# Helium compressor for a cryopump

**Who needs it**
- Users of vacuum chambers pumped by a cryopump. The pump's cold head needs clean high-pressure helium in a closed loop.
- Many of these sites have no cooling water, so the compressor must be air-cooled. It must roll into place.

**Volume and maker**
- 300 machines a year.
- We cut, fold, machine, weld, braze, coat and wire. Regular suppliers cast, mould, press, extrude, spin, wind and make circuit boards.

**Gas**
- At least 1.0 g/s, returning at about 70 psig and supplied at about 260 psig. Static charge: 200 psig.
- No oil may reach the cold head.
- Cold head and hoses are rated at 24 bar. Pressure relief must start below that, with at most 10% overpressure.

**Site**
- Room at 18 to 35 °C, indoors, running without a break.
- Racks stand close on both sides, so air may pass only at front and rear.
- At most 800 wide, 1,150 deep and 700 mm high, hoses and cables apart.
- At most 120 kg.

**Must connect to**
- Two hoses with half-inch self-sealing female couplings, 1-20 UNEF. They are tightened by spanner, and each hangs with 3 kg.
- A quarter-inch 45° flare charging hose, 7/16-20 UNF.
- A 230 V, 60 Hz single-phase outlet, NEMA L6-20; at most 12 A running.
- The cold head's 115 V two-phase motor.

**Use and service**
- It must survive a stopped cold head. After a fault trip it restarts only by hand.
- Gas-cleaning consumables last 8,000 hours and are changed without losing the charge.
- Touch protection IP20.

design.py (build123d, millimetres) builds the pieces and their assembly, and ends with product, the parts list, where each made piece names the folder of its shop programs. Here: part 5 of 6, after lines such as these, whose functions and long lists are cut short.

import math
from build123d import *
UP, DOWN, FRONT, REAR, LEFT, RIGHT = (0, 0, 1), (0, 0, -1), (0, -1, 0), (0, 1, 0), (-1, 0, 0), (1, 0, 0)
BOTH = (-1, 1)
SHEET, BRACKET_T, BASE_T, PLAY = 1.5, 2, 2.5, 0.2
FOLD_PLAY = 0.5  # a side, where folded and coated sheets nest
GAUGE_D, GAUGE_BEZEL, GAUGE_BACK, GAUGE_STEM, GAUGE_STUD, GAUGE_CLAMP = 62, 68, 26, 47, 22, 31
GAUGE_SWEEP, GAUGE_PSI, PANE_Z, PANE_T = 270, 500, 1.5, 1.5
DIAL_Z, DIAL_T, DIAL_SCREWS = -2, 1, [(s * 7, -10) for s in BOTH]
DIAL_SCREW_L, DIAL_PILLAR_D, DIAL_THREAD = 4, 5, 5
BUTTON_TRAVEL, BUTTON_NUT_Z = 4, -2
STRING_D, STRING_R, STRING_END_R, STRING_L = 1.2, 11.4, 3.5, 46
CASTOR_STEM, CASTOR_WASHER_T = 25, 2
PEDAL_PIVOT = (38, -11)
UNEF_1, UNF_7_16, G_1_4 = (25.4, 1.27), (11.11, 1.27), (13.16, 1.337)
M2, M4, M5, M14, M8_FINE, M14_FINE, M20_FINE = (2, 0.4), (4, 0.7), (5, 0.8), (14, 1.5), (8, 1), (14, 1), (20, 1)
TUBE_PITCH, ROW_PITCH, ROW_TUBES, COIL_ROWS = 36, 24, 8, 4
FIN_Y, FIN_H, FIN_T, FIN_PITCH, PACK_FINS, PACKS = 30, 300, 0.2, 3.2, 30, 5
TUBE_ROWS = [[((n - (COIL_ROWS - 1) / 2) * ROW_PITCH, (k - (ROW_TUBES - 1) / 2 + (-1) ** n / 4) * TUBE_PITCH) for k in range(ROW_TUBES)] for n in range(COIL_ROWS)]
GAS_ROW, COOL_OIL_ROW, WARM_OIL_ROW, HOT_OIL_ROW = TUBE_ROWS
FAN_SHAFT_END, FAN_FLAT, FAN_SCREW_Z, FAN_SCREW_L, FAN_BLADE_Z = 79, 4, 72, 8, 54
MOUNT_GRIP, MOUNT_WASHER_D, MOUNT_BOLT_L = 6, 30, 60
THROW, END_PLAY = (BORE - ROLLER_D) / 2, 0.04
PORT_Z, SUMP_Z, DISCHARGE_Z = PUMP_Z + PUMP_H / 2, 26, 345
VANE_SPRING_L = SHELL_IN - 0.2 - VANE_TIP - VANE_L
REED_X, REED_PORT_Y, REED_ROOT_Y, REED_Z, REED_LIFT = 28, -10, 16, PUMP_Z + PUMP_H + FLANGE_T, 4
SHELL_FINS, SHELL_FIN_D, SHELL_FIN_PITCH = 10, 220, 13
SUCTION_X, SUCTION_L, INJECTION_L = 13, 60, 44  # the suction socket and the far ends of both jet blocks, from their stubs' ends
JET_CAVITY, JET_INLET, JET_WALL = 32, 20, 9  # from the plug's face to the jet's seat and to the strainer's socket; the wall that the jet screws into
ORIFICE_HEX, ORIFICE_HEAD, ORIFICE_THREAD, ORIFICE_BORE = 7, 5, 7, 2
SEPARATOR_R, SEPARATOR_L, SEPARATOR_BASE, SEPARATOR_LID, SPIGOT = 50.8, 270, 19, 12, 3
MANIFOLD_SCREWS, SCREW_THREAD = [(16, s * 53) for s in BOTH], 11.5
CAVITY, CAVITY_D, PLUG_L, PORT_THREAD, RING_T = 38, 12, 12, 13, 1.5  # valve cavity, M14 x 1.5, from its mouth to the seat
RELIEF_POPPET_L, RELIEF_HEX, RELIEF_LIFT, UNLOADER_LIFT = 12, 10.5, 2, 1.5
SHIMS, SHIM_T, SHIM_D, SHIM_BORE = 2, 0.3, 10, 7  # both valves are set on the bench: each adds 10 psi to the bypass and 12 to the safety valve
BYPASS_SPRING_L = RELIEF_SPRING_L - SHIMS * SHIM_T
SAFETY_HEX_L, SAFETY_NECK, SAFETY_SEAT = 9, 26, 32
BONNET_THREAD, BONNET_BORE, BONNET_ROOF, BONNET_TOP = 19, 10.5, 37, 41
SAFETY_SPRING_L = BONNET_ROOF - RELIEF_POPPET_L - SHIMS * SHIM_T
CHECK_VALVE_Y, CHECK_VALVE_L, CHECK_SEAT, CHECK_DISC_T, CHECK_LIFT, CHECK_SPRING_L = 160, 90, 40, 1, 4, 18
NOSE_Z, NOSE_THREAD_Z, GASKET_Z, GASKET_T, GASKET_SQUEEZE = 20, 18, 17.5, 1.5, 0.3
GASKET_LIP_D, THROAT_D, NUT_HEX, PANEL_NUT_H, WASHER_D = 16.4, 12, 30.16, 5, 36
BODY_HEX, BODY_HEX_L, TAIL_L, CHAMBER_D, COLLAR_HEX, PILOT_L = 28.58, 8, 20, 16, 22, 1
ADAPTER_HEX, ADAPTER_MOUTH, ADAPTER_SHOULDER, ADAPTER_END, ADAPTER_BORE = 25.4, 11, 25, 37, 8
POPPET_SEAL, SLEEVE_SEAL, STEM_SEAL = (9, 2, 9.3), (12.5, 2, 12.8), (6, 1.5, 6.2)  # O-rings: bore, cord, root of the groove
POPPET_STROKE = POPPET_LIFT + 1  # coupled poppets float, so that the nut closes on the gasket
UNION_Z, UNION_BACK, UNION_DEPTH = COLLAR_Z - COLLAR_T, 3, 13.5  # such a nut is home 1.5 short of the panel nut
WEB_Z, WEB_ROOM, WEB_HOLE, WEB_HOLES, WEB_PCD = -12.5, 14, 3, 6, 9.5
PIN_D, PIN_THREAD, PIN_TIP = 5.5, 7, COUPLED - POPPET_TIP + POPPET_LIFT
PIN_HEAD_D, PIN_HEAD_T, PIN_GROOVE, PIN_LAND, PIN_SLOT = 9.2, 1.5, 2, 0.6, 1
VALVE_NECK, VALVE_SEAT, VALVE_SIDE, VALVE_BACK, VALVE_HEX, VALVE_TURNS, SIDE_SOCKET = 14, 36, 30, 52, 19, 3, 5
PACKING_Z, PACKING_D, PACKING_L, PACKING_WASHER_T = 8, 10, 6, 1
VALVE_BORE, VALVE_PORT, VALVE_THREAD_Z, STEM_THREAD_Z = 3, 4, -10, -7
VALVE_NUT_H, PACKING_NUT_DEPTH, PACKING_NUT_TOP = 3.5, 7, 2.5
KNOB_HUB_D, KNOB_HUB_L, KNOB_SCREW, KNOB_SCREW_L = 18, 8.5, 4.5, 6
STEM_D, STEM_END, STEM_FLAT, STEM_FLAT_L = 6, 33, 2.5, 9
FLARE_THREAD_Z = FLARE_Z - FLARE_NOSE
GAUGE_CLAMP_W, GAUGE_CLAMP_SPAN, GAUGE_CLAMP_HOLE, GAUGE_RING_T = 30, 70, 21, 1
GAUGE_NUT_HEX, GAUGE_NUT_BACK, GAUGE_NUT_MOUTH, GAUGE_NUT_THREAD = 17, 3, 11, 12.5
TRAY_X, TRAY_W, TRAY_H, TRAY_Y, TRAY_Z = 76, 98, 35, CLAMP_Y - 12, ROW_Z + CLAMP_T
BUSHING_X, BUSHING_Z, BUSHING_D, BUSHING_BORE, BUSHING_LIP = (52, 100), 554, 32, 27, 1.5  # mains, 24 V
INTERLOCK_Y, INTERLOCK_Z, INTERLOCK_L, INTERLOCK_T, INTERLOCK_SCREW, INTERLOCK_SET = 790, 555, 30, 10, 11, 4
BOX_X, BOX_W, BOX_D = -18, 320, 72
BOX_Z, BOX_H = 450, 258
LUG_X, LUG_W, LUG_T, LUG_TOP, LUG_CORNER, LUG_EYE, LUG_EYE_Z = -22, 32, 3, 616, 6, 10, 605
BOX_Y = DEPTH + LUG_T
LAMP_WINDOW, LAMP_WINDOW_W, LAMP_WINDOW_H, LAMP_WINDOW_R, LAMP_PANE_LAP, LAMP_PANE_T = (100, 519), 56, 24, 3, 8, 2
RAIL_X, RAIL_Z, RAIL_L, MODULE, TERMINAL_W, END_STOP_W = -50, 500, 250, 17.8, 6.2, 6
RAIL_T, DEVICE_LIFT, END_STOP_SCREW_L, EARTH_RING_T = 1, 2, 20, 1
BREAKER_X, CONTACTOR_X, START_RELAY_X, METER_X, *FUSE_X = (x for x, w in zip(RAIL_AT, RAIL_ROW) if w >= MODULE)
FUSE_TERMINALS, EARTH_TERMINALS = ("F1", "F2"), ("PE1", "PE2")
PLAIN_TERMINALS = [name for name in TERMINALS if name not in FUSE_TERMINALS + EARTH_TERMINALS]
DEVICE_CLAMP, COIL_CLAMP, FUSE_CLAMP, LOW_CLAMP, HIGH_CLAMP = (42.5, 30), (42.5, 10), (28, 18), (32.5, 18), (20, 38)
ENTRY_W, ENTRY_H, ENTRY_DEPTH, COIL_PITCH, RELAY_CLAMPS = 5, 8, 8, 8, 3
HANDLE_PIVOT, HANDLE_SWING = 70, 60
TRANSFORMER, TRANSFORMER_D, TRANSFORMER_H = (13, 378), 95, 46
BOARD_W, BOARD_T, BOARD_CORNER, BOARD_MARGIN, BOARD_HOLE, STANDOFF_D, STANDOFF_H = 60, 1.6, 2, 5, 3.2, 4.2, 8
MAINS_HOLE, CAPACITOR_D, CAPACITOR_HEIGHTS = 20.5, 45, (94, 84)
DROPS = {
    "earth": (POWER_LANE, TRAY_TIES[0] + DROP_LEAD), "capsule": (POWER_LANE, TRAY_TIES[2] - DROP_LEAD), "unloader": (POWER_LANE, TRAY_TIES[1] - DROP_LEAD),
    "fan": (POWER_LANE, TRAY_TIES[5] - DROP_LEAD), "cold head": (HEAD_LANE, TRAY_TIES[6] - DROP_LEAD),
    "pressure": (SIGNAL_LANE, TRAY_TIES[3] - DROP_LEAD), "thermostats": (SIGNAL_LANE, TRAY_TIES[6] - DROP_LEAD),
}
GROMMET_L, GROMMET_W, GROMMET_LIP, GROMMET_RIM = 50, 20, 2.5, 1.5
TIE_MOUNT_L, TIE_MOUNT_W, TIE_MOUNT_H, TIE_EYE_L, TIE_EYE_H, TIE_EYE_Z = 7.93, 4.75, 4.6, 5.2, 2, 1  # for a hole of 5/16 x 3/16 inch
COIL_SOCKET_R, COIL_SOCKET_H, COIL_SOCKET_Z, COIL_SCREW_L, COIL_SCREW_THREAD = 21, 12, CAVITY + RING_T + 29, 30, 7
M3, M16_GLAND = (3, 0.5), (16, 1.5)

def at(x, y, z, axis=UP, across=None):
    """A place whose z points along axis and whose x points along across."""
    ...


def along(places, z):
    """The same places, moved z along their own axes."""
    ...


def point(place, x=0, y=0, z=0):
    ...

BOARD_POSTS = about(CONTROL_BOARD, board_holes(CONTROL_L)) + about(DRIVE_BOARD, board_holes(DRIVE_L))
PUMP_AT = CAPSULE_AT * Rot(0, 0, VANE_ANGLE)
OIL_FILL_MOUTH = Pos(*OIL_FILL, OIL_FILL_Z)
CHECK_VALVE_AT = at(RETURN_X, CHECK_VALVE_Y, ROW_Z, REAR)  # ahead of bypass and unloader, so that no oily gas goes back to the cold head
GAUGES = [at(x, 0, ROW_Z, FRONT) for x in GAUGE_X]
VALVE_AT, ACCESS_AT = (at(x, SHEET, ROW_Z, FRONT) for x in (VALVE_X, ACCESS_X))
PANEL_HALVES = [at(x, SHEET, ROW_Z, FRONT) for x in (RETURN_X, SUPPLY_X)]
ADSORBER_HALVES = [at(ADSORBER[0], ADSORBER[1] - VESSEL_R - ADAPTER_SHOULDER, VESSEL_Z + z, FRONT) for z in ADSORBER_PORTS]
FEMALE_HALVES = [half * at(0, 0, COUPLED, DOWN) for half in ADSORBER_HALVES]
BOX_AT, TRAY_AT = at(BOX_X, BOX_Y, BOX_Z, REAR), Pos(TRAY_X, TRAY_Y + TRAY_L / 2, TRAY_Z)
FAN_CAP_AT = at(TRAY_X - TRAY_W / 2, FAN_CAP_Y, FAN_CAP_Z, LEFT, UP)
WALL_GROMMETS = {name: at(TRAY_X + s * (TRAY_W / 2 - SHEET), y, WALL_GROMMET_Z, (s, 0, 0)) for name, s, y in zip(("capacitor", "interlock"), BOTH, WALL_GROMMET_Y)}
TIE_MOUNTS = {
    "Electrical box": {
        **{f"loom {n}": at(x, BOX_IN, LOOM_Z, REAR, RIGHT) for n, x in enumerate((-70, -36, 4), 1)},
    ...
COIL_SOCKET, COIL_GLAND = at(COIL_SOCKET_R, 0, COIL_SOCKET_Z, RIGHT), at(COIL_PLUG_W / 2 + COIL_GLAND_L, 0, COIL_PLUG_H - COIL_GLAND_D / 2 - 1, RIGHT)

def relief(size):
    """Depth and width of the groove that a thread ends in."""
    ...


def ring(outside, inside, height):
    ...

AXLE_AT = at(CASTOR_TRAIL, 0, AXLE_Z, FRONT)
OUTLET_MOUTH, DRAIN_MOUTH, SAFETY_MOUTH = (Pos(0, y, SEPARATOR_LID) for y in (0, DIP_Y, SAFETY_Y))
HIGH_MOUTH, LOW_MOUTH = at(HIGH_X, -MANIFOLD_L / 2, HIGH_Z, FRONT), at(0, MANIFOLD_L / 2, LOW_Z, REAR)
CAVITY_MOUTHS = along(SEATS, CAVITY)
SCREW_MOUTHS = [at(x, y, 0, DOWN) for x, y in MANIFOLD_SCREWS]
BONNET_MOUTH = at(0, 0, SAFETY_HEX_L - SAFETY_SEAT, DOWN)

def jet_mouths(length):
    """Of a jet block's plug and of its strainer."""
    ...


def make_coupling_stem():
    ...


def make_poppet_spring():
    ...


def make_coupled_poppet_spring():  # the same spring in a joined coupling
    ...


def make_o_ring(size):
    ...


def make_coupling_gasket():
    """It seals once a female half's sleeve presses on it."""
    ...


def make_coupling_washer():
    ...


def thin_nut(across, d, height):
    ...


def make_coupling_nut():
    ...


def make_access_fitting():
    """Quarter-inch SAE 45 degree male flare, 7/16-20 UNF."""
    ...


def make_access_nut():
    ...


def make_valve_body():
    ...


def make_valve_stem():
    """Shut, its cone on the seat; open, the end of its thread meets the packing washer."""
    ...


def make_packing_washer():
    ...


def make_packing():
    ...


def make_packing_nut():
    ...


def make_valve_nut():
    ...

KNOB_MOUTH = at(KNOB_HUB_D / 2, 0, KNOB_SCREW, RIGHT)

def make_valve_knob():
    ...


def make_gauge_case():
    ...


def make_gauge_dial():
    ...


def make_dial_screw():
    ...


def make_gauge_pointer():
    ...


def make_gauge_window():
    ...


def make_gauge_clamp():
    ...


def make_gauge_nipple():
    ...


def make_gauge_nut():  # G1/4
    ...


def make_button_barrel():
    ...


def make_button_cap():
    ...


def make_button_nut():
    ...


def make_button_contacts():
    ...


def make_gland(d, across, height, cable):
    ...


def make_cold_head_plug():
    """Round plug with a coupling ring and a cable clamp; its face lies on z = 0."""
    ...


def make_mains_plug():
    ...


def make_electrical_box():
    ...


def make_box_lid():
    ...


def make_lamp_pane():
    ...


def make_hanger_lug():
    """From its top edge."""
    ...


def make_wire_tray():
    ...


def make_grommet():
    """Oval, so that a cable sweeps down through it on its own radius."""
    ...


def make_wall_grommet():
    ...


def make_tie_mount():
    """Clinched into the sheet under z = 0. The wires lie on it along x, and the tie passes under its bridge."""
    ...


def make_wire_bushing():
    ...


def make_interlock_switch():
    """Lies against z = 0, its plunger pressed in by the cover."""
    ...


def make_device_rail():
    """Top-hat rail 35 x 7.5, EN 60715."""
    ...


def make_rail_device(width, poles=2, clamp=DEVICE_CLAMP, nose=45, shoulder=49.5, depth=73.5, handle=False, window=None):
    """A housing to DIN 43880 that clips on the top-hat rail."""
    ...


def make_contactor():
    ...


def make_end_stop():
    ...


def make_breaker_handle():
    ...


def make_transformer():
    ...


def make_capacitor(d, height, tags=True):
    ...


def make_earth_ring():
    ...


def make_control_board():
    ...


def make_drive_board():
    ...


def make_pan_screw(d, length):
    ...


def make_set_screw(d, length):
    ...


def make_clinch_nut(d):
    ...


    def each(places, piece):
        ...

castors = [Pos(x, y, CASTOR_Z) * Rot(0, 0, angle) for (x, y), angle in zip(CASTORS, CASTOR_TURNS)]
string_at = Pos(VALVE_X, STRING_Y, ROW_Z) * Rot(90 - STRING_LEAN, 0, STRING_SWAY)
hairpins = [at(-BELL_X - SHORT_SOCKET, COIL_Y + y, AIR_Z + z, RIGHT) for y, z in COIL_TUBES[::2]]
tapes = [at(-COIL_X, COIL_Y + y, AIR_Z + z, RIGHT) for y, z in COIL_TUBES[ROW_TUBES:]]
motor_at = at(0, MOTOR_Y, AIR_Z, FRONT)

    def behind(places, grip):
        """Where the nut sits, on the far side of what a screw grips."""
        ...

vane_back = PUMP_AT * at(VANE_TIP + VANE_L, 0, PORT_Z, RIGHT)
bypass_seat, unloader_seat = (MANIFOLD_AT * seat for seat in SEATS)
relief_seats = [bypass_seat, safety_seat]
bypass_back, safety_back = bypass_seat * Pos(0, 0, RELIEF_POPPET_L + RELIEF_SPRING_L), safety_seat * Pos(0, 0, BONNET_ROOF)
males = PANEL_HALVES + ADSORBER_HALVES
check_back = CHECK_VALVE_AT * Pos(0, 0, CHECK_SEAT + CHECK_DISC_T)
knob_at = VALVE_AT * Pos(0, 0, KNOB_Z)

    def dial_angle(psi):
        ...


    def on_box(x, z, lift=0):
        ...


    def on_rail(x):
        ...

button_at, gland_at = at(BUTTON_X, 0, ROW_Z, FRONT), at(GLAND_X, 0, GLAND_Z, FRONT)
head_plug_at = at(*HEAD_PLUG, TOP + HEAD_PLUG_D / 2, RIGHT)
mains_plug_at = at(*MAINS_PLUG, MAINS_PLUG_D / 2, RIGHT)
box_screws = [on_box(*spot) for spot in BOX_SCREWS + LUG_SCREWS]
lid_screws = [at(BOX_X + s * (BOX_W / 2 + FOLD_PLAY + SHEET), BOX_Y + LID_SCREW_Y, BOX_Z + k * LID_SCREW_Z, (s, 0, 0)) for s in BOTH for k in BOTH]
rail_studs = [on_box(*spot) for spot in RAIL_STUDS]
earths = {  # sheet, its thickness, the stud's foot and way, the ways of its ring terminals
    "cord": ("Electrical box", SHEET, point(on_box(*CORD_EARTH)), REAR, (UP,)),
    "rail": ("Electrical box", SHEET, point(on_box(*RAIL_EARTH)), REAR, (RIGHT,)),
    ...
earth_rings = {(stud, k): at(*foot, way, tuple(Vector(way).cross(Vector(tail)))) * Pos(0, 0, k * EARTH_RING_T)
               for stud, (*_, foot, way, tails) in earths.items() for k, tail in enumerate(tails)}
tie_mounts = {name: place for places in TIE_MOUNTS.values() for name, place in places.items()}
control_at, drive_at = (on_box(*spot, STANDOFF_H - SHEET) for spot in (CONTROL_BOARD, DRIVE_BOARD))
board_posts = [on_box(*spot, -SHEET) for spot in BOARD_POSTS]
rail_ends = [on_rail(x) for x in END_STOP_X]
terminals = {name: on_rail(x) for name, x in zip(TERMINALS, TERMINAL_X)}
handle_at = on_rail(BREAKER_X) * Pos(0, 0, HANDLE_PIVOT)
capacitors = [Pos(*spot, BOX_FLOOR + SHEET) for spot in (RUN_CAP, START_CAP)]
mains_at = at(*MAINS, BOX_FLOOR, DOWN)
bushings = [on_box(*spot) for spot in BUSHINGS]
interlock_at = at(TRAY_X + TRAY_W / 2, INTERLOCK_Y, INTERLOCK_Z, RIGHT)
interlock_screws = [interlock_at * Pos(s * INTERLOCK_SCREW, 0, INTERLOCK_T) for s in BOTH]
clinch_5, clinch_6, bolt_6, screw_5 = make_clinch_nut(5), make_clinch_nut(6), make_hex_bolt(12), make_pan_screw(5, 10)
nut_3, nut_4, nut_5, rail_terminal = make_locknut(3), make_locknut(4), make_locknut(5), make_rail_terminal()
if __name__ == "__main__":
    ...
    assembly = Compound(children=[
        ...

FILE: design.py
        *each(FEMALE_HALVES, make_coupling_stem()),  # Coupling stem
        *each(along(FEMALE_HALVES, PIN_TIP - PIN_HEAD_T - PIN_GROOVE / 2), make_o_ring(STEM_SEAL)),  # Stem seal
        *each(along(PANEL_HALVES, -TAIL_L - RING_T), make_poppet_spring()),  # Poppet spring
        *each(along(ADSORBER_HALVES, -TAIL_L - RING_T) + along(FEMALE_HALVES, WEB_Z), make_coupled_poppet_spring()),  # Coupled poppet spring
        *each(along(males, GASKET_Z), make_coupling_gasket()),  # Coupling gasket
        *each(along(PANEL_HALVES, SHEET), make_coupling_washer()),  # Coupling washer
        *each(along(PANEL_HALVES, 2 * SHEET), make_coupling_nut()),  # Coupling nut

        ACCESS_AT * make_access_fitting(),  # Access fitting-1
        ACCESS_AT * Pos(0, 0, SHEET) * make_access_nut(),  # Access nut-1
        VALVE_AT * Rot(0, 0, 90) * make_valve_body(),  # Valve body-1
        VALVE_AT * make_valve_stem(),  # Valve stem-1
        VALVE_AT * Pos(0, 0, PACKING_Z) * make_packing_washer(),  # Packing washer-1
        VALVE_AT * Pos(0, 0, PACKING_Z + PACKING_WASHER_T) * make_packing(),  # Packing-1

        VALVE_AT * Pos(0, 0, PACKING_Z + PACKING_WASHER_T + PACKING_L) * make_packing_nut(),  # Packing nut-1
        VALVE_AT * Pos(0, 0, SHEET) * make_valve_nut(),  # Valve nut-1
        knob_at * make_valve_knob(),  # Valve knob-1
        knob_at * at(STEM_FLAT + KNOB_SCREW_L, 0, KNOB_SCREW, RIGHT) * make_set_screw(4, KNOB_SCREW_L),  # Knob set screw-1
        *each(GAUGES, make_gauge_case()),  # Gauge case
        *each(GAUGES, make_gauge_dial()),  # Gauge dial
        *each([g * Pos(x, y, DIAL_Z) for g in GAUGES for x, y in DIAL_SCREWS], make_dial_screw()),  # Dial screw
        *each([g * Rot(0, 0, dial_angle(GAUGE_PSI / 2)) for g in GAUGES], make_gauge_pointer()),  # Gauge pointer
        *each(along(GAUGES, PANE_Z), make_gauge_window()),  # Gauge window
        *each(GAUGES, make_gauge_clamp()),  # Gauge clamp
        *each([g * at(s * GAUGE_STUD, 0, -GAUGE_CLAMP, DOWN) for g in GAUGES for s in BOTH], nut_4),  # Gauge clamp nut
        *each(along(GAUGES, -GAUGE_STEM - GAUGE_RING_T), ring(10, 6.2, GAUGE_RING_T)),  # Gauge ring
        *each(along(GAUGES, -GAUGE_STEM - GAUGE_RING_T), make_gauge_nipple()),  # Gauge nipple
        *each(along(GAUGES, -GAUGE_STEM - GAUGE_RING_T), make_gauge_nut()),  # Gauge nut
        button_at * make_button_barrel(),  # Button barrel-1
        button_at * make_button_cap(),  # Button cap-1
        button_at * Pos(0, 0, -SHEET - BUTTON_NUT_Z) * make_button_nut(),  # Button nut-1
        button_at * make_button_contacts(),  # Button contacts-1
        gland_at * make_gland(12, 16, 17, 6.5),  # Front gland-1
        *each(behind([gland_at], SHEET), thin_nut(15, 12, 2.8)),  # Front gland nut
        head_plug_at * make_cold_head_plug(),  # Cold head plug-1

        BOX_AT * make_electrical_box(),  # Electrical box-1
        at(BOX_X, BOX_Y + BOX_D + 2 * SHEET, BOX_Z, FRONT) * make_box_lid(),  # Box lid-1
        on_box(*LAMP_WINDOW, BOX_D - LAMP_PANE_T) * make_lamp_pane(),  # Lamp pane-1
        at(LUG_X, BOX_Y, LUG_TOP, FRONT) * make_hanger_lug(),  # Hanger lug-1
        *each(behind(box_screws[:4], SHEET), ring(10, 5.3, LUG_T)),  # Box spacer
        *each(box_screws, screw_5),  # Box screw
        *each(behind(box_screws, 2 * SHEET + LUG_T), clinch_5),  # Box nut
        *each(lid_screws, make_pan_screw(4, 6)),  # Lid screw
        *each(behind(lid_screws, 2 * SHEET + FOLD_PLAY), make_clinch_nut(4)),  # Lid nut
        on_box(RAIL_X, RAIL_Z) * make_device_rail(),  # Device rail-1
        *each(along(rail_studs, -SHEET), ring(4, 0, 8)),  # Rail stud
        *each(along(rail_studs, RAIL_T), nut_4),  # Rail nut
        *each(rail_ends, make_end_stop()),  # End stop
        *each(along(rail_ends, RAIL_T - DEVICE_LIFT + END_STOP_SCREW_L), make_set_screw(3, END_STOP_SCREW_L)),  # End stop screw
        on_rail(BREAKER_X) * make_rail_device(2 * MODULE, handle=True),  # Breaker-1
        handle_at * Rot(-HANDLE_SWING / 2, 0, 0) * make_breaker_handle(),  # Breaker handle-1
        on_rail(CONTACTOR_X) * make_contactor(),  # Contactor-1
        on_rail(START_RELAY_X) * make_rail_device(2 * MODULE, RELAY_CLAMPS),  # Start relay-1
        on_rail(METER_X) * make_rail_device(MODULE, window=(7, 26)),  # Hour meter-1
        *each(map(on_rail, FUSE_X), make_rail_device(MODULE, 1, window=(13, 36))),  # Fuse holder
        *each([terminals[n] for n in PLAIN_TERMINALS], rail_terminal),  # Rail terminal
        *each([terminals[n] for n in FUSE_TERMINALS], make_rail_device(TERMINAL_W, 1, FUSE_CLAMP, 28, 37, 62.8)),  # Fuse terminal
        *each([terminals[n] for n in EARTH_TERMINALS], rail_terminal),  # Earth terminal
        on_box(*TRANSFORMER) * make_transformer(),  # Transformer-1
        on_box(*TRANSFORMER, TRANSFORMER_H) * make_pan_screw(5, 50),  # Transformer screw-1
        *each(behind([on_box(*TRANSFORMER)], SHEET), clinch_5),  # Transformer nut
        capacitors[0] * make_capacitor(CAPACITOR_D, CAPACITOR_HEIGHTS[0]),  # Run capacitor-1
        capacitors[1] * make_capacitor(CAPACITOR_D, CAPACITOR_HEIGHTS[1]),  # Start capacitor-1
        *each(behind([*capacitors, FAN_CAP_AT], SHEET), thin_nut(13, 8, 4)),  # Capacitor nut
        *each([at(*foot, way) * Pos(0, 0, -t) for _, t, foot, way, _ in earths.values()], ring(M5[0], 0, 12)),  # Earth stud
        *each(earth_rings.values(), make_earth_ring()),  # Earth ring
        *each([at(*foot, way) * Pos(0, 0, len(tails) * EARTH_RING_T) for *_, foot, way, tails in earths.values()], nut_5),  # Earth nut
        *each(board_posts, ring(STANDOFF_D, 3, STANDOFF_H)),  # Board standoff
        control_at * make_control_board(),  # Control board-1
        drive_at * make_drive_board(),  # Drive board-1
        *each(along(board_posts, STANDOFF_H + BOARD_T), make_pan_screw(3, 6)),  # Board screw
        mains_at * make_gland(20, 24, 24, 10),  # Mains gland-1
        *each(behind([mains_at], SHEET), thin_nut(24, 20, 3)),  # Mains gland nut
        mains_plug_at * make_mains_plug(),  # Mains plug-1
        *each(bushings, make_wire_bushing()),  # Wire bushing
        *each(behind(bushings, 3 * SHEET + LUG_T), thin_nut(36, BUSHING_D, 4)),  # Bushing nut
        TRAY_AT * make_wire_tray(),  # Wire tray-1
        *each([Pos(x, y, TRAY_Z) for x, y in DROPS.values()], make_grommet()),  # Grommet
        *each(WALL_GROMMETS.values(), make_wall_grommet()),  # Wall grommet
        *each(tie_mounts.values(), make_tie_mount()),  # Tie mount
        interlock_at * make_interlock_switch(),  # Interlock switch-1
        *each(interlock_screws, make_pan_screw(3, 16)),  # Interlock screw
        *each(behind(interlock_screws, INTERLOCK_T + SHEET), nut_3),  # Interlock nut
    ])

    def names(piece, *numbers):
        return [f"{piece}-{n}" for n in numbers]

    def upto(piece, last, first=1):
        return names(piece, *range(first, last + 1))

    def ones(*pieces):
        return [f"{piece}-1" for piece in pieces]

    def axis(place, way=1):
        return [round(way * v, 6) for v in Plane(place).z_dir]

    def thread(male, size, start, end):
        start, end = ([0, 0, p] if isinstance(p, (int, float)) else list(p) for p in (start, end))
        return {"male": male, "d": size[0], "pitch": size[1], "from": start, "to": end}

    def relieved(male, size, shoulder, tip):
        """A thread from its tip to the relief at its shoulder."""
        return thread(male, size, tip, shoulder + math.copysign(relief(size)[1], tip - shoulder))

    def ports(size, depth, *mouths):
        return [thread(False, size, point(mouth), point(mouth, z=-depth)) for mouth in mouths]

    def jet_threads(length):
        plug = jet_mouths(length)[0]
        return ports(M14, PORT_THREAD, plug) + ports(M5, JET_WALL - 1, plug * Pos(0, 0, -JET_CAVITY))

    def made(material, finish, *pieces, **more):
        return {piece: {"folder": piece.lower().replace(" ", "_"), "material": material, "finish": finish, **more} for piece in pieces}

    def standard(name, *pieces, **more):
        return {piece: {"bought": name, **more} for piece in pieces}

    def bought(name, *parts, **more):
        """Parts: piece, material, finish, grams and any threads."""
        return {piece: {"bought": name, "material": material, "finish": finish, "grams": grams, **({"threads": threads} if threads else {}), **more} for piece, material, finish, grams, *threads in parts}

    def put(copies, way=UP, travel=30, **more):
        return {"put": [copies] if isinstance(copies, str) else copies, "from": list(way), "travel": travel, **more}

    def group(name, first, *steps):
        return {"group": name, "steps": [{"put": [first] if isinstance(first, str) else first}, *steps]}

    GREY, VESSEL_GREY, STEEL, STAINLESS, BRASS = "#b4c0c8 paint", "#3d4044 paint", "steel DC01", "stainless steel 304", "brass C360"
    THERMOSTAT = "clip-on tube thermostat 3/8 in, opens when hot, hand reset, 10 A, tabs 6.3 (99 C for gas, 60 C for oil)"
    LINES = ["Discharge line", "Cooled gas line", "Hot oil line", "Cooled oil line", "Drain line", "Suction line", "Separator line", "Adsorber line",
             "Supply line", "Return line", "Tank line", "Return stub", "Low gauge line", "High gauge line", "Charge line", "Access line"]

    capsule = bought(
        "hermetic motor compressor, rolling piston 31 cm3 with oil ports, 230 V 1900 W, 3450 rpm, with overload protector",
        ("Capsule shell", "mild steel S235", "black paint", 4500, *ports(M14, PORT_THREAD, OIL_FILL_MOUTH)),
        ("Terminal box", "PBT-GF30 V0", "black plastic", 22), ("Terminal cover", "PBT-GF30 V0", "black plastic", 10),
        ("Stator", "electrical steel M400-50A", "dark grey steel", 5750), ("Winding", "copper winding", "copper", 2500),
        ("Rotor", "electrical steel M400-50A", "steel", 2500), ("Crankshaft", "ductile iron", "steel", 620),
        ("Roller", "cast iron", "steel", 290), ("Vane", "high-speed steel M2", "steel", 26), ("Vane spring", "spring steel", "steel", 1),
        ("Pump cylinder", "cast iron", "cast iron", 2380), ("Upper bearing", "cast iron", "cast iron", 710), ("Lower bearing", "cast iron", "cast iron", 590),
        ("Pump bolt", "bolt steel 23MnB4", "blackened steel", 14), ("Reed", "spring steel", "steel", 1), ("Reed stop", STEEL, "steel", 7))

    tail_thread = relieved(True, M20_FINE, -BODY_HEX_L, -TAIL_L)

    pieces = {
        **made(STEEL, GREY, "Front panel", "Rear panel", "Cover"),
        **made(STEEL, "#b9b8b0 paint", "Front grille", "Rear grille"),
        **made(STEEL, "#d8cbaa paint", "Electrical box", "Box lid"),
        **made(STEEL, "black paint", "Base", "Stiffener", "Left end plate", "Right end plate", "Shroud", "Air baffle", "Motor strap", "Fan guard"),
        **made("structural steel S355", "black paint", "Castor pad", "Hanger lug"),
        **made("structural steel S355", GREY, "Key plate"),
        **made("galvanised steel DX51D", "zinc steel", "Wire tray", "Gauge clamp"),
        **made("card", "#ff5a2a plastic", "Tag"),
        **made("aluminium 3003-H14", "black anodised", "Fin pack"),
        **made("aluminium 3003-H14", "aluminium", "Shell fin"),
        **made("copper", "copper", "Hairpin", set=True),
        **made("copper", "copper", "Return bend", "Crossover bend", *LINES),
        **made(STEEL, VESSEL_GREY, "Vessel foot", "Vessel head"),
        **made("mild steel S235", VESSEL_GREY, "Tank shell", "Adsorber shell", "Vessel plug", "Tank port"),
        **made("mild steel S235", "steel", "Tank dip tube"),
        **made(STAINLESS, "stainless steel", "Separator base", "Separator shell", "Element core", "Element ring", "Element cap", "Dip tube", "Adsorber screen",
               "Bypass spring", "Safety spring", "Poppet spring", "Coupled poppet spring", "Coupling washer", "Bypass shim", "Manifold stand"),
        **made(STAINLESS, "stainless steel", "Separator top", threads=ports(G_1_4, SEPARATOR_LID + SPIGOT, SAFETY_MOUTH)),
        **made(STAINLESS, "stainless steel", "Male coupling", threads=[relieved(True, UNEF_1, PILOT_L, NOSE_THREAD_Z), tail_thread]),
        **made(STAINLESS, "stainless steel", "Female coupling", threads=[tail_thread, thread(False, M4, WEB_Z, -TAIL_L)]),
        **made(STAINLESS, "stainless steel", "Coupling adapter", threads=[relieved(False, M20_FINE, -TAIL_L - RING_T, -ADAPTER_MOUTH)]),
        **made(STAINLESS, "stainless steel", "Coupling nut", threads=[thread(False, UNEF_1, 0, PANEL_NUT_H)]),
        **made(STAINLESS, "stainless steel", "Access fitting", threads=[relieved(True, UNF_7_16, 0, FLARE_THREAD_Z)]),
        **made(STAINLESS, "stainless steel", "Access nut", threads=[thread(False, UNF_7_16, 0, PANEL_NUT_H)]),
        **made(STAINLESS, "stainless steel", "Valve stem", threads=[thread(True, M8_FINE, STEM_THREAD_Z, PACKING_Z - VALVE_TURNS)]),
        **made(BRASS, "brass", "Relief poppet", "Bypass seat", "Unloader seat", "Packing washer", "Gauge nipple"),
        **made(BRASS, "brass", "Oil orifice", "Drain orifice", threads=[relieved(True, M5, 0, -ORIFICE_THREAD)]),
        **made(BRASS, "nickel-plated", "Male poppet", "Coupling sleeve"),
        **made(BRASS, "nickel-plated", "Coupling stem", threads=[relieved(True, M4, WEB_Z, WEB_Z - PIN_THREAD)]),
        **made(BRASS, "brass", "Suction block", threads=jet_threads(SUCTION_L)),
        **made(BRASS, "brass", "Injection block", threads=jet_threads(INJECTION_L)),
        **made(BRASS, "brass", "Manifold", threads=ports(M14, PORT_THREAD, *CAVITY_MOUTHS, HIGH_MOUTH) + ports(G_1_4, PORT_THREAD, LOW_MOUTH) + ports(M5, SCREW_THREAD, *SCREW_MOUTHS)),
        **made(BRASS, "brass", "Safety valve body", threads=[relieved(True, G_1_4, 0, -PORT_THREAD), relieved(True, M14_FINE, SAFETY_HEX_L, SAFETY_NECK)]),
        **made(BRASS, "brass", "Safety valve bonnet", threads=ports(M14_FINE, BONNET_THREAD, BONNET_MOUTH)),
        **made(BRASS, "brass", "Union nut", threads=[relieved(False, UNEF_1, UNION_Z, UNION_Z + UNION_DEPTH)]),
        **made(BRASS, "brass", "Valve body", threads=[relieved(True, M14_FINE, 0, VALVE_NECK), thread(False, M8_FINE, PACKING_Z, VALVE_THREAD_Z)]),
        **made(BRASS, "brass", "Valve nut", threads=[thread(False, M14_FINE, 0, VALVE_NUT_H)]),
        **made(BRASS, "brass", "Packing nut", threads=[relieved(False, M14_FINE, 0, -PACKING_NUT_DEPTH)]),
        **made(BRASS, "brass", "Gauge nut", threads=ports(G_1_4, GAUGE_NUT_THREAD, Pos(0, 0, GAUGE_NUT_MOUTH))),
        **made("aluminium 6061-T6", "black anodised", "Valve knob", threads=ports(M4, (KNOB_HUB_D - STEM_D) / 2, KNOB_MOUTH)),
        **made("acetal (POM)", "black plastic", "Clamp bar", "Tray clamp bar"),
        **made("PC V0", "clear", "Lamp pane"),
        **made("PTFE", "white plastic", "Packing"),
        **made("rubber FKM", "black rubber", "Seat disc", "Coupling gasket"),
        **made("FR4", "green plastic", "Control board", "Drive board"),

        # Set screws, and the screws of deck, cooler and fan strap, go in with medium thread locker, which is listed as no join
        **standard("ISO7380 M6x12", "Cover screw", "Panel screw", finish="stainless steel"),
        **standard("ISO4017 M6x12", "Deck bolt"),
        **standard(f"ISO4017 M8x{MOUNT_BOLT_L}", "Mount bolt"),
        **standard("ISO7045 M5x10", "Shroud screw", "Baffle screw", "Strap screw", "Box screw"),
        **standard("ISO7045 M5x50", "Transformer screw"),
        **standard("ISO7045 M4x6", "Lid screw"),
        **standard("ISO7045 M3x6", "Board screw"),
        **standard("ISO7045 M3x16", "Interlock screw"),
        **standard(f"ISO7045 M3x{COIL_SCREW_L}", "Coil plug screw"),
        **standard("ISO4762 M5x12", "Manifold screw", finish="stainless steel"),
        **standard("ISO4762 M5x16", "Motor screw"),
        **standard("ISO4762 M5x35", "Tray clamp screw"),
        **standard("ISO4762 M5x70", "Clamp screw"),
        **standard("ISO4026 M6x8", "Fan set screw"),
        **standard("ISO4026 M4x6", "Knob set screw"),
        **standard("ISO4026 M3x20", "End stop screw"),
        **standard("CLINCH M6", "Cover nut", "Panel nut", "Deck nut"),
        **standard("CLINCH M5", "Shroud nut", "Baffle nut", "Strap nut", "Clamp nut", "Tray clamp nut", "Box nut", "Transformer nut"),
        **standard("CLINCH M4", "Lid nut"),
        **standard("STUD M5x12", "Earth stud"),
        **standard("STUD M4x8", "Rail stud"),
        **standard("STANDOFF M3x8", "Board standoff"),
        **standard("ISO7040 M10", "Castor nut"),
        **standard("ISO7040 M8", "Mount nut"),
        **standard("ISO4035 M8", "Capacitor nut"),
        **standard("ISO7040 M5", "Motor nut", "Earth nut"),
        **standard("ISO10511 M4", "Gauge clamp nut", "Rail nut"),
        **standard("ISO10511 M3", "Interlock nut"),
        **standard("ISO7089 M10", "Castor washer"),
        **standard("ORING 9x2", "Poppet seal"),
        **standard("ORING 12.5x2", "Sleeve seal"),
        **standard("ORING 6x1.5", "Stem seal"),

        **capsule,
        **bought("swivel castor 76 x 27, stem M10 x 25, 60 kg, two of four with brake",
                 ("Castor head", "zinc steel", "zinc steel", 63, thread(True, (10, 1.5), 0, CASTOR_STEM)), ("Castor fork", "zinc steel", "zinc steel", 160),
                 ("Brake castor fork", "zinc steel", "black paint", 170), ("Castor wheel", "rubber", "#8d8c88 plastic", 110), ("Brake pedal", "PA6-GF30", "#38383c plastic", 40)),
        **bought("mains fan motor 230 V 40 W, 1300 rpm, d 115, shaft 10 mm, with cable", ("Fan motor", "steel shells with copper", "zinc steel", 2100), ("Fan shaft", "steel", "steel", 75)),
        **bought("axial impeller 300, 5 blades at 25 degrees, bore 10", ("Fan blade", "aluminium 5052-H32", "aluminium", 260, thread(False, (6, 1), (11, 0, FAN_SCREW_Z), (5, 0, FAN_SCREW_Z)))),
        **bought("compressor mounting grommet 40 x 40, rubber 60 Shore A, with steel sleeve for M8",
                 ("Mount rubber", "rubber NR", "black rubber", 41), ("Mount sleeve", "zinc steel", "zinc steel", 18)),
        **bought("large washer M8, 30 x 1.5, zinc steel", ("Mount washer", "zinc steel", "zinc steel", 7.7)),
        **bought("twisted tape turbulator 8.8 x 0.3 x 480, brass", ("Turbulator", "brass", "brass", 10.8)),
        **bought("coalescing filter element, porous glass fibre in a mesh sleeve, 64 x 25 x 200", ("Filter element", "glass fibre felt", "#e6dca8 plastic", 160)),
        **bought("dust filter pad, porous glass fibre felt, 110 x 10", ("Dust filter pad", "glass fibre felt", "white plastic", 15)),
        **bought("activated carbon filter granules, 1.6 L, porous", ("Carbon filter bed", "activated carbon", "black", 780)),
        **bought("screw plug DIN910 M14x1.5, steel, hexagon head 13", ("Screw plug", "steel", "steel", 24, thread(True, M14, 0, -PLUG_L))),
        **bought("flat sealing ring DIN 7603 14 x 18 x 1.5, copper, for M14", ("Sealing ring", "copper", "copper", 1.3)),
        **bought("flat sealing ring DIN 7603 15 x 19 x 1.5, copper", ("Adapter ring", "copper", "copper", 1.4)),
        **bought("flat sealing ring DIN 7603 6 x 10 x 1, copper", ("Gauge ring", "copper", "copper", 0.4)),
        **bought("solenoid valve pilot, normally open, M14 x 1.5, 230 V 10 W, 35 bar, blades to EN 175301-803 A",
                 ("Unloader coil", "stainless steel 430", "black plastic", 220, thread(True, M14, CAVITY + RING_T, CAVITY + RING_T - PLUG_L), *ports(M3, COIL_SCREW_THREAD, COIL_SOCKET)),
                 ("Unloader plunger", "stainless steel 430", "stainless steel", 15)),
        **bought("valve plug EN 175301-803 A, two poles and earth, 250 V 10 A, gland for 4.5 to 7 mm", ("Coil plug", "PA6-GF30 V0", "grey plastic", 22)),
        **bought("low pressure switch G1/4, opens under 1.5 bar, hand reset, 250 V 3 A, tabs 6.3", ("Pressure switch", "brass", "brass", 80, thread(True, G_1_4, 0, -11))),
        **bought(THERMOSTAT, ("Thermostat", "aluminium and phenolic", "black plastic", 6)),
        **bought(THERMOSTAT, ("Thermostat clip", "stainless spring steel 301", "steel", 1.5), flexible=True),
        **bought("copper line strainer 25 x 60, 3/8 in socket and stub, 42 bar", ("Oil strainer", "copper", "copper", 40)),
        **bought("copper line strainer 19 x 60, 1/4 in socket and stub, 42 bar", ("Drain strainer", "copper", "copper", 28)),
        **bought("copper line check valve 22 x 90, spring-loaded, 1/2 in sockets, 42 bar",
                 ("Check valve", "copper", "copper", 64), ("Check disc", STAINLESS, "stainless steel", 1.3), ("Check spring", STAINLESS, "stainless steel", 0.4)),
        **bought("aluminium round spacer M5 x 30, plain, outside 10", ("Clamp spacer", "aluminium", "aluminium", 4.6)),
        **bought("aluminium round spacer M5 x 3, plain, outside 10", ("Box spacer", "aluminium", "aluminium", 0.5)),
        **bought("panel pressure gauge 63, 0 to 500 psi, back entry G1/4",
                 ("Gauge case", STAINLESS, "chrome", 140, thread(True, G_1_4, -GAUGE_BACK - 8, -GAUGE_STEM),
                  *[thread(True, M4, (s * GAUGE_STUD, 0, -GAUGE_BACK), (s * GAUGE_STUD, 0, -GAUGE_CLAMP - 7)) for s in BOTH],
                  *ports(M2, DIAL_THREAD, *[Pos(x, y, DIAL_Z - DIAL_T) for x, y in DIAL_SCREWS])),
                 ("Gauge dial", "aluminium", "white paint", 7), ("Dial screw", "steel", "blackened steel", 0.15, thread(True, M2, 0, -DIAL_SCREW_L)),
                 ("Gauge pointer", "aluminium", "black paint", 0.3), ("Gauge window", "PC", "clear", 5)),
        **bought("industrial push button 22 mm, latching, flush, 1 NO, lit 24 V",
                 ("Button barrel", "pa66", "#2e3230 plastic", 12, thread(True, (22, 1.5), -1, -14)), ("Button cap", "pc", "#1f7a62 plastic", 2.5),
                 ("Button nut", "pa66", "grey plastic", 3, thread(False, (22, 1.5), -SHEET, -SHEET - 5)), ("Button contacts", "pa66", "grey plastic", 30)),
        **bought("brass cable gland M12 x 1.5, cable 3 to 6.5 mm, spanner 16",
                 ("Front gland", "brass", "nickel-plated", 16, thread(True, (12, 1.5), 0, -6)), ("Front gland nut", "brass", "nickel-plated", 1.5, thread(False, (12, 1.5), 0, 2.8))),
        **bought("brass cable gland M16 x 1.5, cable 6 to 10.5 mm, spanner 20, silicone seal",
                 ("Capsule gland", "brass", "nickel-plated", 26, thread(True, M16_GLAND, 0, -8)), ("Capsule gland nut", "brass", "nickel-plated", 2.8, thread(False, M16_GLAND, 0, 3))),
        **bought("brass cable gland M20 x 1.5, cable 7 to 13 mm, spanner 24",
                 ("Mains gland", "brass", "nickel-plated", 40, thread(True, (20, 1.5), 0, -10)), ("Mains gland nut", "brass", "nickel-plated", 4.5, thread(False, (20, 1.5), 0, 3))),
        **bought("conduit bush M32 x 1.5 with locknut",
                 ("Wire bushing", "brass", "nickel-plated", 45, thread(True, (BUSHING_D, 1.5), 0, -14)), ("Bushing nut", "brass", "nickel-plated", 10, thread(False, (BUSHING_D, 1.5), 0, 4))),
        **bought("circular cable plug, shell 14S, 4 sockets, 200 V 13 A", ("Cold head plug", "aluminium", "#3a3634 paint", 45)),
        **bought("mains plug NEMA L6-20P, 250 V 20 A, earthed, moulded on its cord", ("Mains plug", "PA6", "black plastic", 110)),
        **bought(f"top-hat rail 35 x 7.5 x {RAIL_L}, EN 60715", ("Device rail", "zinc steel", "zinc steel", 90)),
        **bought("rail end stop 6 wide", ("End stop", "PA6-GF30 V0", "grey plastic", 6, thread(False, (3, 0.5), 34, 5.5))),
        **bought("circuit breaker 2-pole D16 230 V", ("Breaker", "PA6-GF30 V0", "light grey plastic", 200), ("Breaker handle", "PA6-GF30 V0", "black plastic", 6)),
        **bought("modular contactor 2-pole 40 A, coil 24 V AC, main clamps for two wires of 2.5 mm2", ("Contactor", "PA6-GF30 V0", "light grey plastic", 230)),
        **bought("rail hour meter 230 V 1 W", ("Hour meter", "PA6-GF30 V0", "light grey plastic", 90)),
        **bought("potential start relay for rail, 35 A, coil 330 V", ("Start relay", "PA6-GF30 V0", "black plastic", 130)),
        **bought("rail fuse holder with fuse 10 x 38, 1 A slow", ("Fuse holder", "PA6-GF30 V0", "light grey plastic", 60)),
        **bought("rail terminal 4 mm2 32 A with four clamps", ("Rail terminal", "PA6-GF30 V0", "light grey plastic", 16)),
        **bought("rail fuse terminal 4 mm2 with fuse 5 x 20, 2 A slow, 250 V", ("Fuse terminal", "PA6-GF30 V0", "black plastic", 13)),
        **bought("earth rail terminal 4 mm2 with four clamps, bonded to its rail", ("Earth terminal", "PA6-GF30 V0", "#7fb335 plastic", 20)),
        **bought("toroidal transformer 120 VA, 230 V to 115 V and 24 V, potted centre, with thermal fuse", ("Transformer", "copper and steel", "black plastic", 1300)),
        **{piece: entry for name, part, finish, grams in (
            ("motor run capacitor 40 uF 450 V, 45 x 94, two tabs 6.3 a pole, M8 stud", "Run capacitor", "white plastic", 175),
            ("motor start capacitor 100 uF 330 V with bleed resistor, 45 x 84, two tabs 6.3 a pole, M8 stud", "Start capacitor", "black plastic", 130),
            ("motor run capacitor 2 uF 450 V, 25 x 55, leads, M8 stud", "Fan capacitor", "white plastic", 39),
        ) for piece, entry in bought(name, (part, "pp filled with film and resin", finish, grams, thread(True, (8, 1.25), -10, 0))).items()},
        **bought("cotton twine 1.2 mm", ("Tag string", "cotton twine", "#d9cdb4 plastic", 0.2), flexible=True),
        **bought("eyelet 6 mm, rim 11, brass", ("Tag eyelet", "brass", "nickel-plated", 0.4)),
        **bought("ring terminal M5, 2.5 mm2", ("Earth ring", "copper", "tinned", 1.7)),
        **bought("cover interlock switch, plunger, 5 A 250 V, tabs 4.8", ("Interlock switch", "PBT-GF30 V0", "black plastic", 10)),
        **bought(f"oval rubber grommet for a {GROMMET_L} x {GROMMET_W} slot, 1.5 mm panel", ("Grommet", "rubber", "black rubber", 2.8), flexible=True),
        **bought("rubber grommet for a 14 mm hole, 14 x 10, 1.5 mm panel", ("Wall grommet", "rubber", "black rubber", 0.8), flexible=True),
        **bought(f"self-clinching cable tie mount {TIE_MOUNT_L} x {TIE_MOUNT_W}, for ties to 4.8, zinc steel", ("Tie mount", "zinc steel", "zinc steel", 1.5)),
    }

    def chain(kind, *copies):
        return [[a, b, kind] for a, b in zip(copies, copies[1:])]

    def joined(kind, copy, others):
        return [[other, copy, kind] for other in others]

    def coil_row(row):
        """Its hairpins and return bends, from the bottom up."""
        n = TUBE_ROWS.index(row)
        first = n * ROW_TUBES // 2 + 1
        return [f"Return bend-{first - n + k // 2}" if k % 2 else f"Hairpin-{first + k // 2}" for k in range(ROW_TUBES - 1)]

    def numbered(piece, table, key):
        return f"{piece}-{list(table).index(key) + 1}"

    def mounts_in(sheet, way=None):
        """Its tie mounts, or those of them that face this way."""
        return [numbered("Tie mount", tie_mounts, name) for name, place in TIE_MOUNTS[sheet].items() if way is None or axis(place) == list(way)]

    spring_names = upto("Poppet spring", 2) + upto("Coupled poppet spring", 4)
    half_names = upto("Male coupling", 4) + upto("Female coupling", 2)

    joins = [
        # Spot welds
        *joined("weld", "Base-1", upto("Stiffener", 2) + upto("Castor pad", 4)), ["Front grille-1", "Front panel-1", "weld"], ["Rear grille-1", "Rear panel-1", "weld"],
        ["Fan guard-1", "Motor strap-1", "weld"], ["Key plate-1", "Front panel-1", "weld"],
        # TIG welds
        *chain("weld", *ones("Vessel foot", "Separator base", "Separator shell", "Separator top", "Dip tube")),
        *joined("weld", "Element core-1", ones("Separator base", "Element ring", "Element cap")),
        *chain("weld", "Vessel plug-1", "Vessel head-1", "Tank shell-1", "Vessel head-2", "Tank port-1", "Tank dip tube-1"), ["Vessel foot-2", "Vessel head-1", "weld"],
        *chain("weld", "Vessel plug-2", "Vessel head-3", "Adsorber shell-1", "Vessel head-4", "Vessel plug-3"), ["Vessel foot-3", "Vessel head-3", "weld"],

        *joined("weld", "Adsorber shell-1", upto("Adsorber screen", 2) + names("Coupling adapter", 3, 4)),
        # Silver brazed by torch, in the order of flow
        *chain("solder", *ones("Coupling adapter", "Return stub", "Check valve", "Return line", "Manifold", "Tank line", "Tank port", "Suction line", "Suction block", "Capsule shell", "Discharge line"),
               *reversed(coil_row(GAS_ROW)), "Cooled gas line-1", "Separator base-1"),
        *chain("solder", *ones("Separator top", "Separator line", "Manifold", "Adsorber line"), "Coupling adapter-5"),
        *chain("solder", "Coupling adapter-6", "Supply line-1", "Coupling adapter-2"),
        *chain("solder", "Capsule shell-1", "Hot oil line-1", *coil_row(HOT_OIL_ROW), "Crossover bend-1", *reversed(coil_row(WARM_OIL_ROW)),
               "Crossover bend-2", *coil_row(COOL_OIL_ROW), *ones("Cooled oil line", "Oil strainer", "Injection block", "Capsule shell")),
        *chain("solder", *ones("Separator top", "Drain line", "Drain strainer", "Suction block")),
        *chain("solder", *ones("Access fitting", "Access line", "Valve body", "Charge line", "Manifold")),
        *chain("solder", "Gauge nipple-1", "Low gauge line-1", "Manifold-1", "High gauge line-1", "Gauge nipple-2"),
        *[[f"Turbulator-{k + 1}", f"Hairpin-{(ROW_TUBES + k) // 2 + 1}", "solder"] for k in range(len(tapes))],  # tacked at the tube's mouth
        # Valve seats, expanded tubes and clinched fasteners
        *joined("press", "Manifold-1", ones("Bypass seat", "Unloader seat")),
        *[[tube, collars, "press"] for tube in upto("Hairpin", len(hairpins)) for collars in upto("Fin pack", PACKS) + ones("Left end plate", "Right end plate")],
        *joined("press", "Base-1", upto("Cover nut", 4) + upto("Panel nut", 6) + upto("Deck nut", 12)),
        *[[f"Earth stud-{n}", f"{sheet}-1", "press"] for n, (sheet, *_) in enumerate(earths.values(), 1)],
        *[[mount, f"{sheet}-1", "press"] for sheet in TIE_MOUNTS for mount in mounts_in(sheet)],
        *joined("press", "Left end plate-1", names("Shroud nut", 1, 2)), *joined("press", "Right end plate-1", names("Shroud nut", 3, 4)),
        *joined("press", "Shroud-1", upto("Strap nut", 4) + upto("Clamp nut", 3) + upto("Baffle nut", 6)),
        *joined("press", "Rear panel-1", upto("Box nut", 6)), *joined("press", "Wire tray-1", upto("Tray clamp nut", 2)),
        *joined("press", "Electrical box-1", upto("Lid nut", 4) + upto("Rail stud", 2) + upto("Board standoff", len(BOARD_POSTS)) + ["Transformer nut-1"]),
        # Glued, clipped and tied
        *joined("glue", "Capsule shell-1", upto("Shell fin", SHELL_FINS)),  # heat-conducting silicone, good for 200 C
        ["Lamp pane-1", "Box lid-1", "glue"],
        *[[f"Seat disc-{n}", f"Relief poppet-{n}", "snap"] for n in (1, 2)], *joined("snap", "Capsule shell-1", upto("Mount rubber", 3)),
        ["Thermostat clip-1", "Discharge line-1", "clamp"], ["Thermostat clip-2", "Cooled oil line-1", "clamp"],
        *[[f"Coupling gasket-{n}", f"Male coupling-{n}", "snap"] for n in range(1, 5)],
        ["Cold head plug-1", "Cover-1", "rests"],
        ["Tag eyelet-1", "Tag-1", "crimp"], ["Tag string-1", "Tag eyelet-1", "tie"], ["Tag string-1", "Packing nut-1", "tie"],
    ]

    bodies = {
        "frame": ["Base-1"], "crank": ones("Crankshaft", "Rotor"), "roller": ["Roller-1"], "vane": ["Vane-1"], "reed": ["Reed-1"],
        "fan": ones("Fan shaft", "Fan blade", "Fan set screw"), "unloader": ["Unloader plunger-1"], "check valve": ["Check disc-1"],
        "bypass": ["Relief poppet-1", "Seat disc-1", *upto("Bypass shim", SHIMS)], "safety valve": ["Relief poppet-2", "Seat disc-2", *upto("Bypass shim", 2 * SHIMS, SHIMS + 1)],
        "return poppet": ["Male poppet-1", "Poppet seal-1"], "supply poppet": ["Male poppet-2", "Poppet seal-2"],
        "service valve": ones("Valve stem", "Valve knob", "Knob set screw"), "power button": ["Button cap-1"], "breaker": ["Breaker handle-1"],
        "low pointer": ["Gauge pointer-1"], "high pointer": ["Gauge pointer-2"],
        **{f"swivel {n}": [fork] for n, fork in enumerate(upto("Castor fork", 2) + upto("Brake castor fork", 2), 1)},
        **{f"wheel {n}": [f"Castor wheel-{n}"] for n in range(1, 5)},
        **{f"brake {n}": [f"Brake pedal-{n}"] for n in (1, 2)},
    }

    def joint(name, kind, place, way=1, on="frame", **more):
        return {"name": name, "type": kind, "on": on, "moves": name, "at": point(place), "axis": axis(place, way), **more}

    joints = [
        joint("crank", "hinge", PUMP_AT * Pos(0, 0, REED_Z)),
        joint("roller", "hinge", PUMP_AT * Pos(-THROW, 0, PORT_Z), on="crank"),
        joint("vane", "slide", vane_back, range=[0, 2 * THROW]),
        joint("reed", "hinge", PUMP_AT * at(REED_X, REED_ROOT_Y, REED_Z + 0.4, LEFT), range=[0, REED_LIFT], flexes="Reed-1", holds_by="load"),
        joint("fan", "hinge", motor_at),
        joint("unloader", "slide", unloader_seat, -1, range=[0, UNLOADER_LIFT]),
        joint("check valve", "slide", CHECK_VALVE_AT * Pos(0, 0, CHECK_SEAT), range=[0, CHECK_LIFT]),
        *[joint(name, "slide", seat, range=[0, RELIEF_LIFT]) for name, seat in zip(("bypass", "safety valve"), relief_seats)],
        # A line's female half pushes these open against their springs; the adsorber's poppets and sleeves stay coupled and have no joints
        *[joint(f"{side} poppet", "slide", half, -1, range=[0, POPPET_STROKE], holds_by="load") for side, half in zip(("return", "supply"), PANEL_HALVES)],
        joint("service valve", "screw", VALVE_AT, pitch=M8_FINE[1], range=[0, 360 * VALVE_TURNS], holds_by=["Packing-1", "Valve stem-1"]),
        joint("power button", "slide", button_at, -1, range=[0, BUTTON_TRAVEL], holds_by=["Button barrel-1", "Button cap-1"]),
        joint("breaker", "hinge", handle_at * at(0, 0, 0, RIGHT), range=[0, HANDLE_SWING], holds_by=["Breaker-1", "Breaker handle-1"]),
        *[joint(f"{side} pointer", "hinge", gauge, -1, range=[dial_angle(0), dial_angle(GAUGE_PSI)], holds_by="load") for side, gauge in zip(("low", "high"), GAUGES)],
        *[joint(f"swivel {n}", "hinge", castor) for n, castor in enumerate(castors, 1)],
        *[joint(f"wheel {n}", "hinge", castor * AXLE_AT, on=f"swivel {n}") for n, castor in enumerate(castors, 1)],
        *[joint(f"brake {n}", "hinge", castor * at(PEDAL_PIVOT[0], 0, PEDAL_PIVOT[1], FRONT), on=f"swivel {n + 2}", range=[0, 25], holds_by=[f"Brake castor fork-{n}", f"Brake pedal-{n}"])
          for n, castor in enumerate(castors[2:], 1)],
    ]

    springs = [
        {"copy": "Vane spring-1", "from": ["frame", point(vane_back, z=VANE_SPRING_L)], "to": ["vane", point(vane_back)]},
        {"copy": "Check spring-1", "from": ["frame", point(check_back, z=CHECK_SPRING_L)], "to": ["check valve", point(check_back)]},
        *[{"copy": copy, "from": ["frame", point(back)], "to": [body, point(back, z=-length)]}
          for copy, body, back, length in (("Bypass spring-1", "bypass", bypass_back, BYPASS_SPRING_L), ("Safety spring-1", "safety valve", safety_back, SAFETY_SPRING_L))],
        *[{"copy": copy, "from": ["frame", point(half, z=-TAIL_L - RING_T)], "to": [f"{side} poppet", point(half)]}
          for copy, side, half in zip(spring_names, ("return", "supply"), PANEL_HALVES)],
    ]

    def laid(*points):
        """A smooth curve through the points."""
        spots = [Vector(p) for p in points]
        legs = [(b - a).normalized() / (b - a).length for a, b in zip(spots, spots[1:])]
        return list(zip(spots, [legs[0], *(a + b for a, b in zip(legs, legs[1:])), legs[-1]]))

    string_end = laid(point(string_at, -4, -20), (-228, -13, 478), (-256, -10, 430), (-268, -3, 380))  # the tag's string hangs on below its knot
    cables = [{"d": STRING_D, "finish": "#d9cdb4 plastic", "through": [["frame", list(p), list(way.normalized())] for p, way in string_end]}]

    # The cold head cable hangs before the grille and lies in loops on the cover: x, y, height over the cover
    LOOPS = [
        (168, -38, -113), (140, -40, -127), (107, -34, -164), (44, -32, -209), (-24, -32, -211), (-67, -32, -157), (-54, -28, -94), (-12, -18, -36), (21, -8, 2),
        (42, 12, 19), (58, 64, 18), (43, 142, 14), (10, 230, 11), (-52, 304, 11), (-130, 352, 11), (-200, 384, 5), (-245, 400, 6), (-288, 434, 19), (-306, 491, 21),
        (-270, 575, 18), (-174, 630, 12), (-77, 627, 11), (30, 703, 6), (98, 715, 4), (65, 640, 4), (-92, 495, 6), (-224, 499, 11), (-297, 452, 11),
        (-351, 444, -35), (-404, 422, -78), (-407, 486, -48), (-380, 509, -5), (-325, 510, 14), (-248, 458, 18), (-126, 404, 12), (-13, 354, 11), (79, 379, 12),
        (196, 433, 16), (286, 405, 14), (292, 280, 6), (273, 195, 4), (181, 144, 4), (79, 151, 4), (28, 234, 4), (-40, 299, 4), (-108, 338, 4), (-170, 350, 4),
        (-230, 332, 4), (-263, 290, 4), (-255, 233, 4), (-214, 213, 4), (-164, 245, 12), (-143, 312, 17), (-149, 396, 20), (-102, 517, 18), (-20, 597, 12),
        (76, 614, 11), (129, 574, 10), (116, 525, 10), (54, 532, 11), (-20, 590, 4), (-111, 625, 4), (-198, 663, 4), (-285, 672, 12), (-345, 589, 12), (-362, 492, 12),
        (-312, 478, 5), (-230, 474, 4), (-138, 452, 4), (-64, 486, 11), (-4, 514, 19), (69, 490, 18), (98, 445, 8), (31, 395, 4), (-41, 405, 8), (-73, 440, 20),
        (-58, 508, 48), (-56, 564, 60), (-96, 620, 62), (-137, 626, 40), (-144, 580, 18), (-112, 530, 11), (-83, 399, 19), (-54, 300, 18), (-59, 191, 10),
        (-31, 90, 14), (8, 8, 27), (79, -14, -2), (135, -30, -15), (189, -16, 0), (212, 26, 14), (214, 109, 12), (177, 182, 11), (121, 236, 4), (88, 310, 4),
        (110, 358, 8), (188, 364, 14), (260, 314, 12), (259, 240, 8), (168, 218, 15), (73, 261, 18), (-21, 309, 25), (-120, 342, 27), (-180, 354, 15),
    ]

    # Wiring
    ABOVE, BELOW, EARTH = 1, -1, "green-yellow"
    terminal_copies = {name: numbered(piece, kind, name) for piece, kind in (("Rail terminal", PLAIN_TERMINALS), ("Fuse terminal", FUSE_TERMINALS), ("Earth terminal", EARTH_TERMINALS)) for name in kind}

    def sideways(place):
        return [round(v, 6) for v in Plane(place).x_dir]

    def boxed(x, z, lift):
        return point(on_box(x, z, lift))

    def end(copy, by, place, **more):
        """The wires leave along the place's z, and stand side by side along its x."""
        return {"on": copy, "by": by, "at": point(place), "out": axis(place), "row": sideways(place), **more}

    def spread(copy, by, out, pins, **more):
        """Single terminals, each at its own place."""
        return {"on": copy, "by": by, "at": [sum(v) / len(pins) for v in zip(*pins.values())], "out": out, "pins": pins, **more}

    def in_clamp(place, clamp, side, x=0):
        return point(place, x, side * (clamp[0] - ENTRY_DEPTH), clamp[1])

    def on_device(copy, side, clamp=DEVICE_CLAMP, **poles):
        return spread(copy, "ferrule", (0, 0, side), {pin: in_clamp(on_rail(x), clamp, side) for pin, x in poles.items()}, row=RIGHT)

    def on_terminals(side, low=(), high=()):
        """A pin bears its terminal's name, with an h on the high clamp."""
        pins = {name: in_clamp(terminals[name], FUSE_CLAMP if name in FUSE_TERMINALS else LOW_CLAMP, side) for name in low}
        pins |= {f"{name}h": in_clamp(terminals[name], HIGH_CLAMP, side) for name in high}
        return spread(terminal_copies[[*low, *high][0]], "ferrule", (0, 0, side), pins, row=RIGHT)
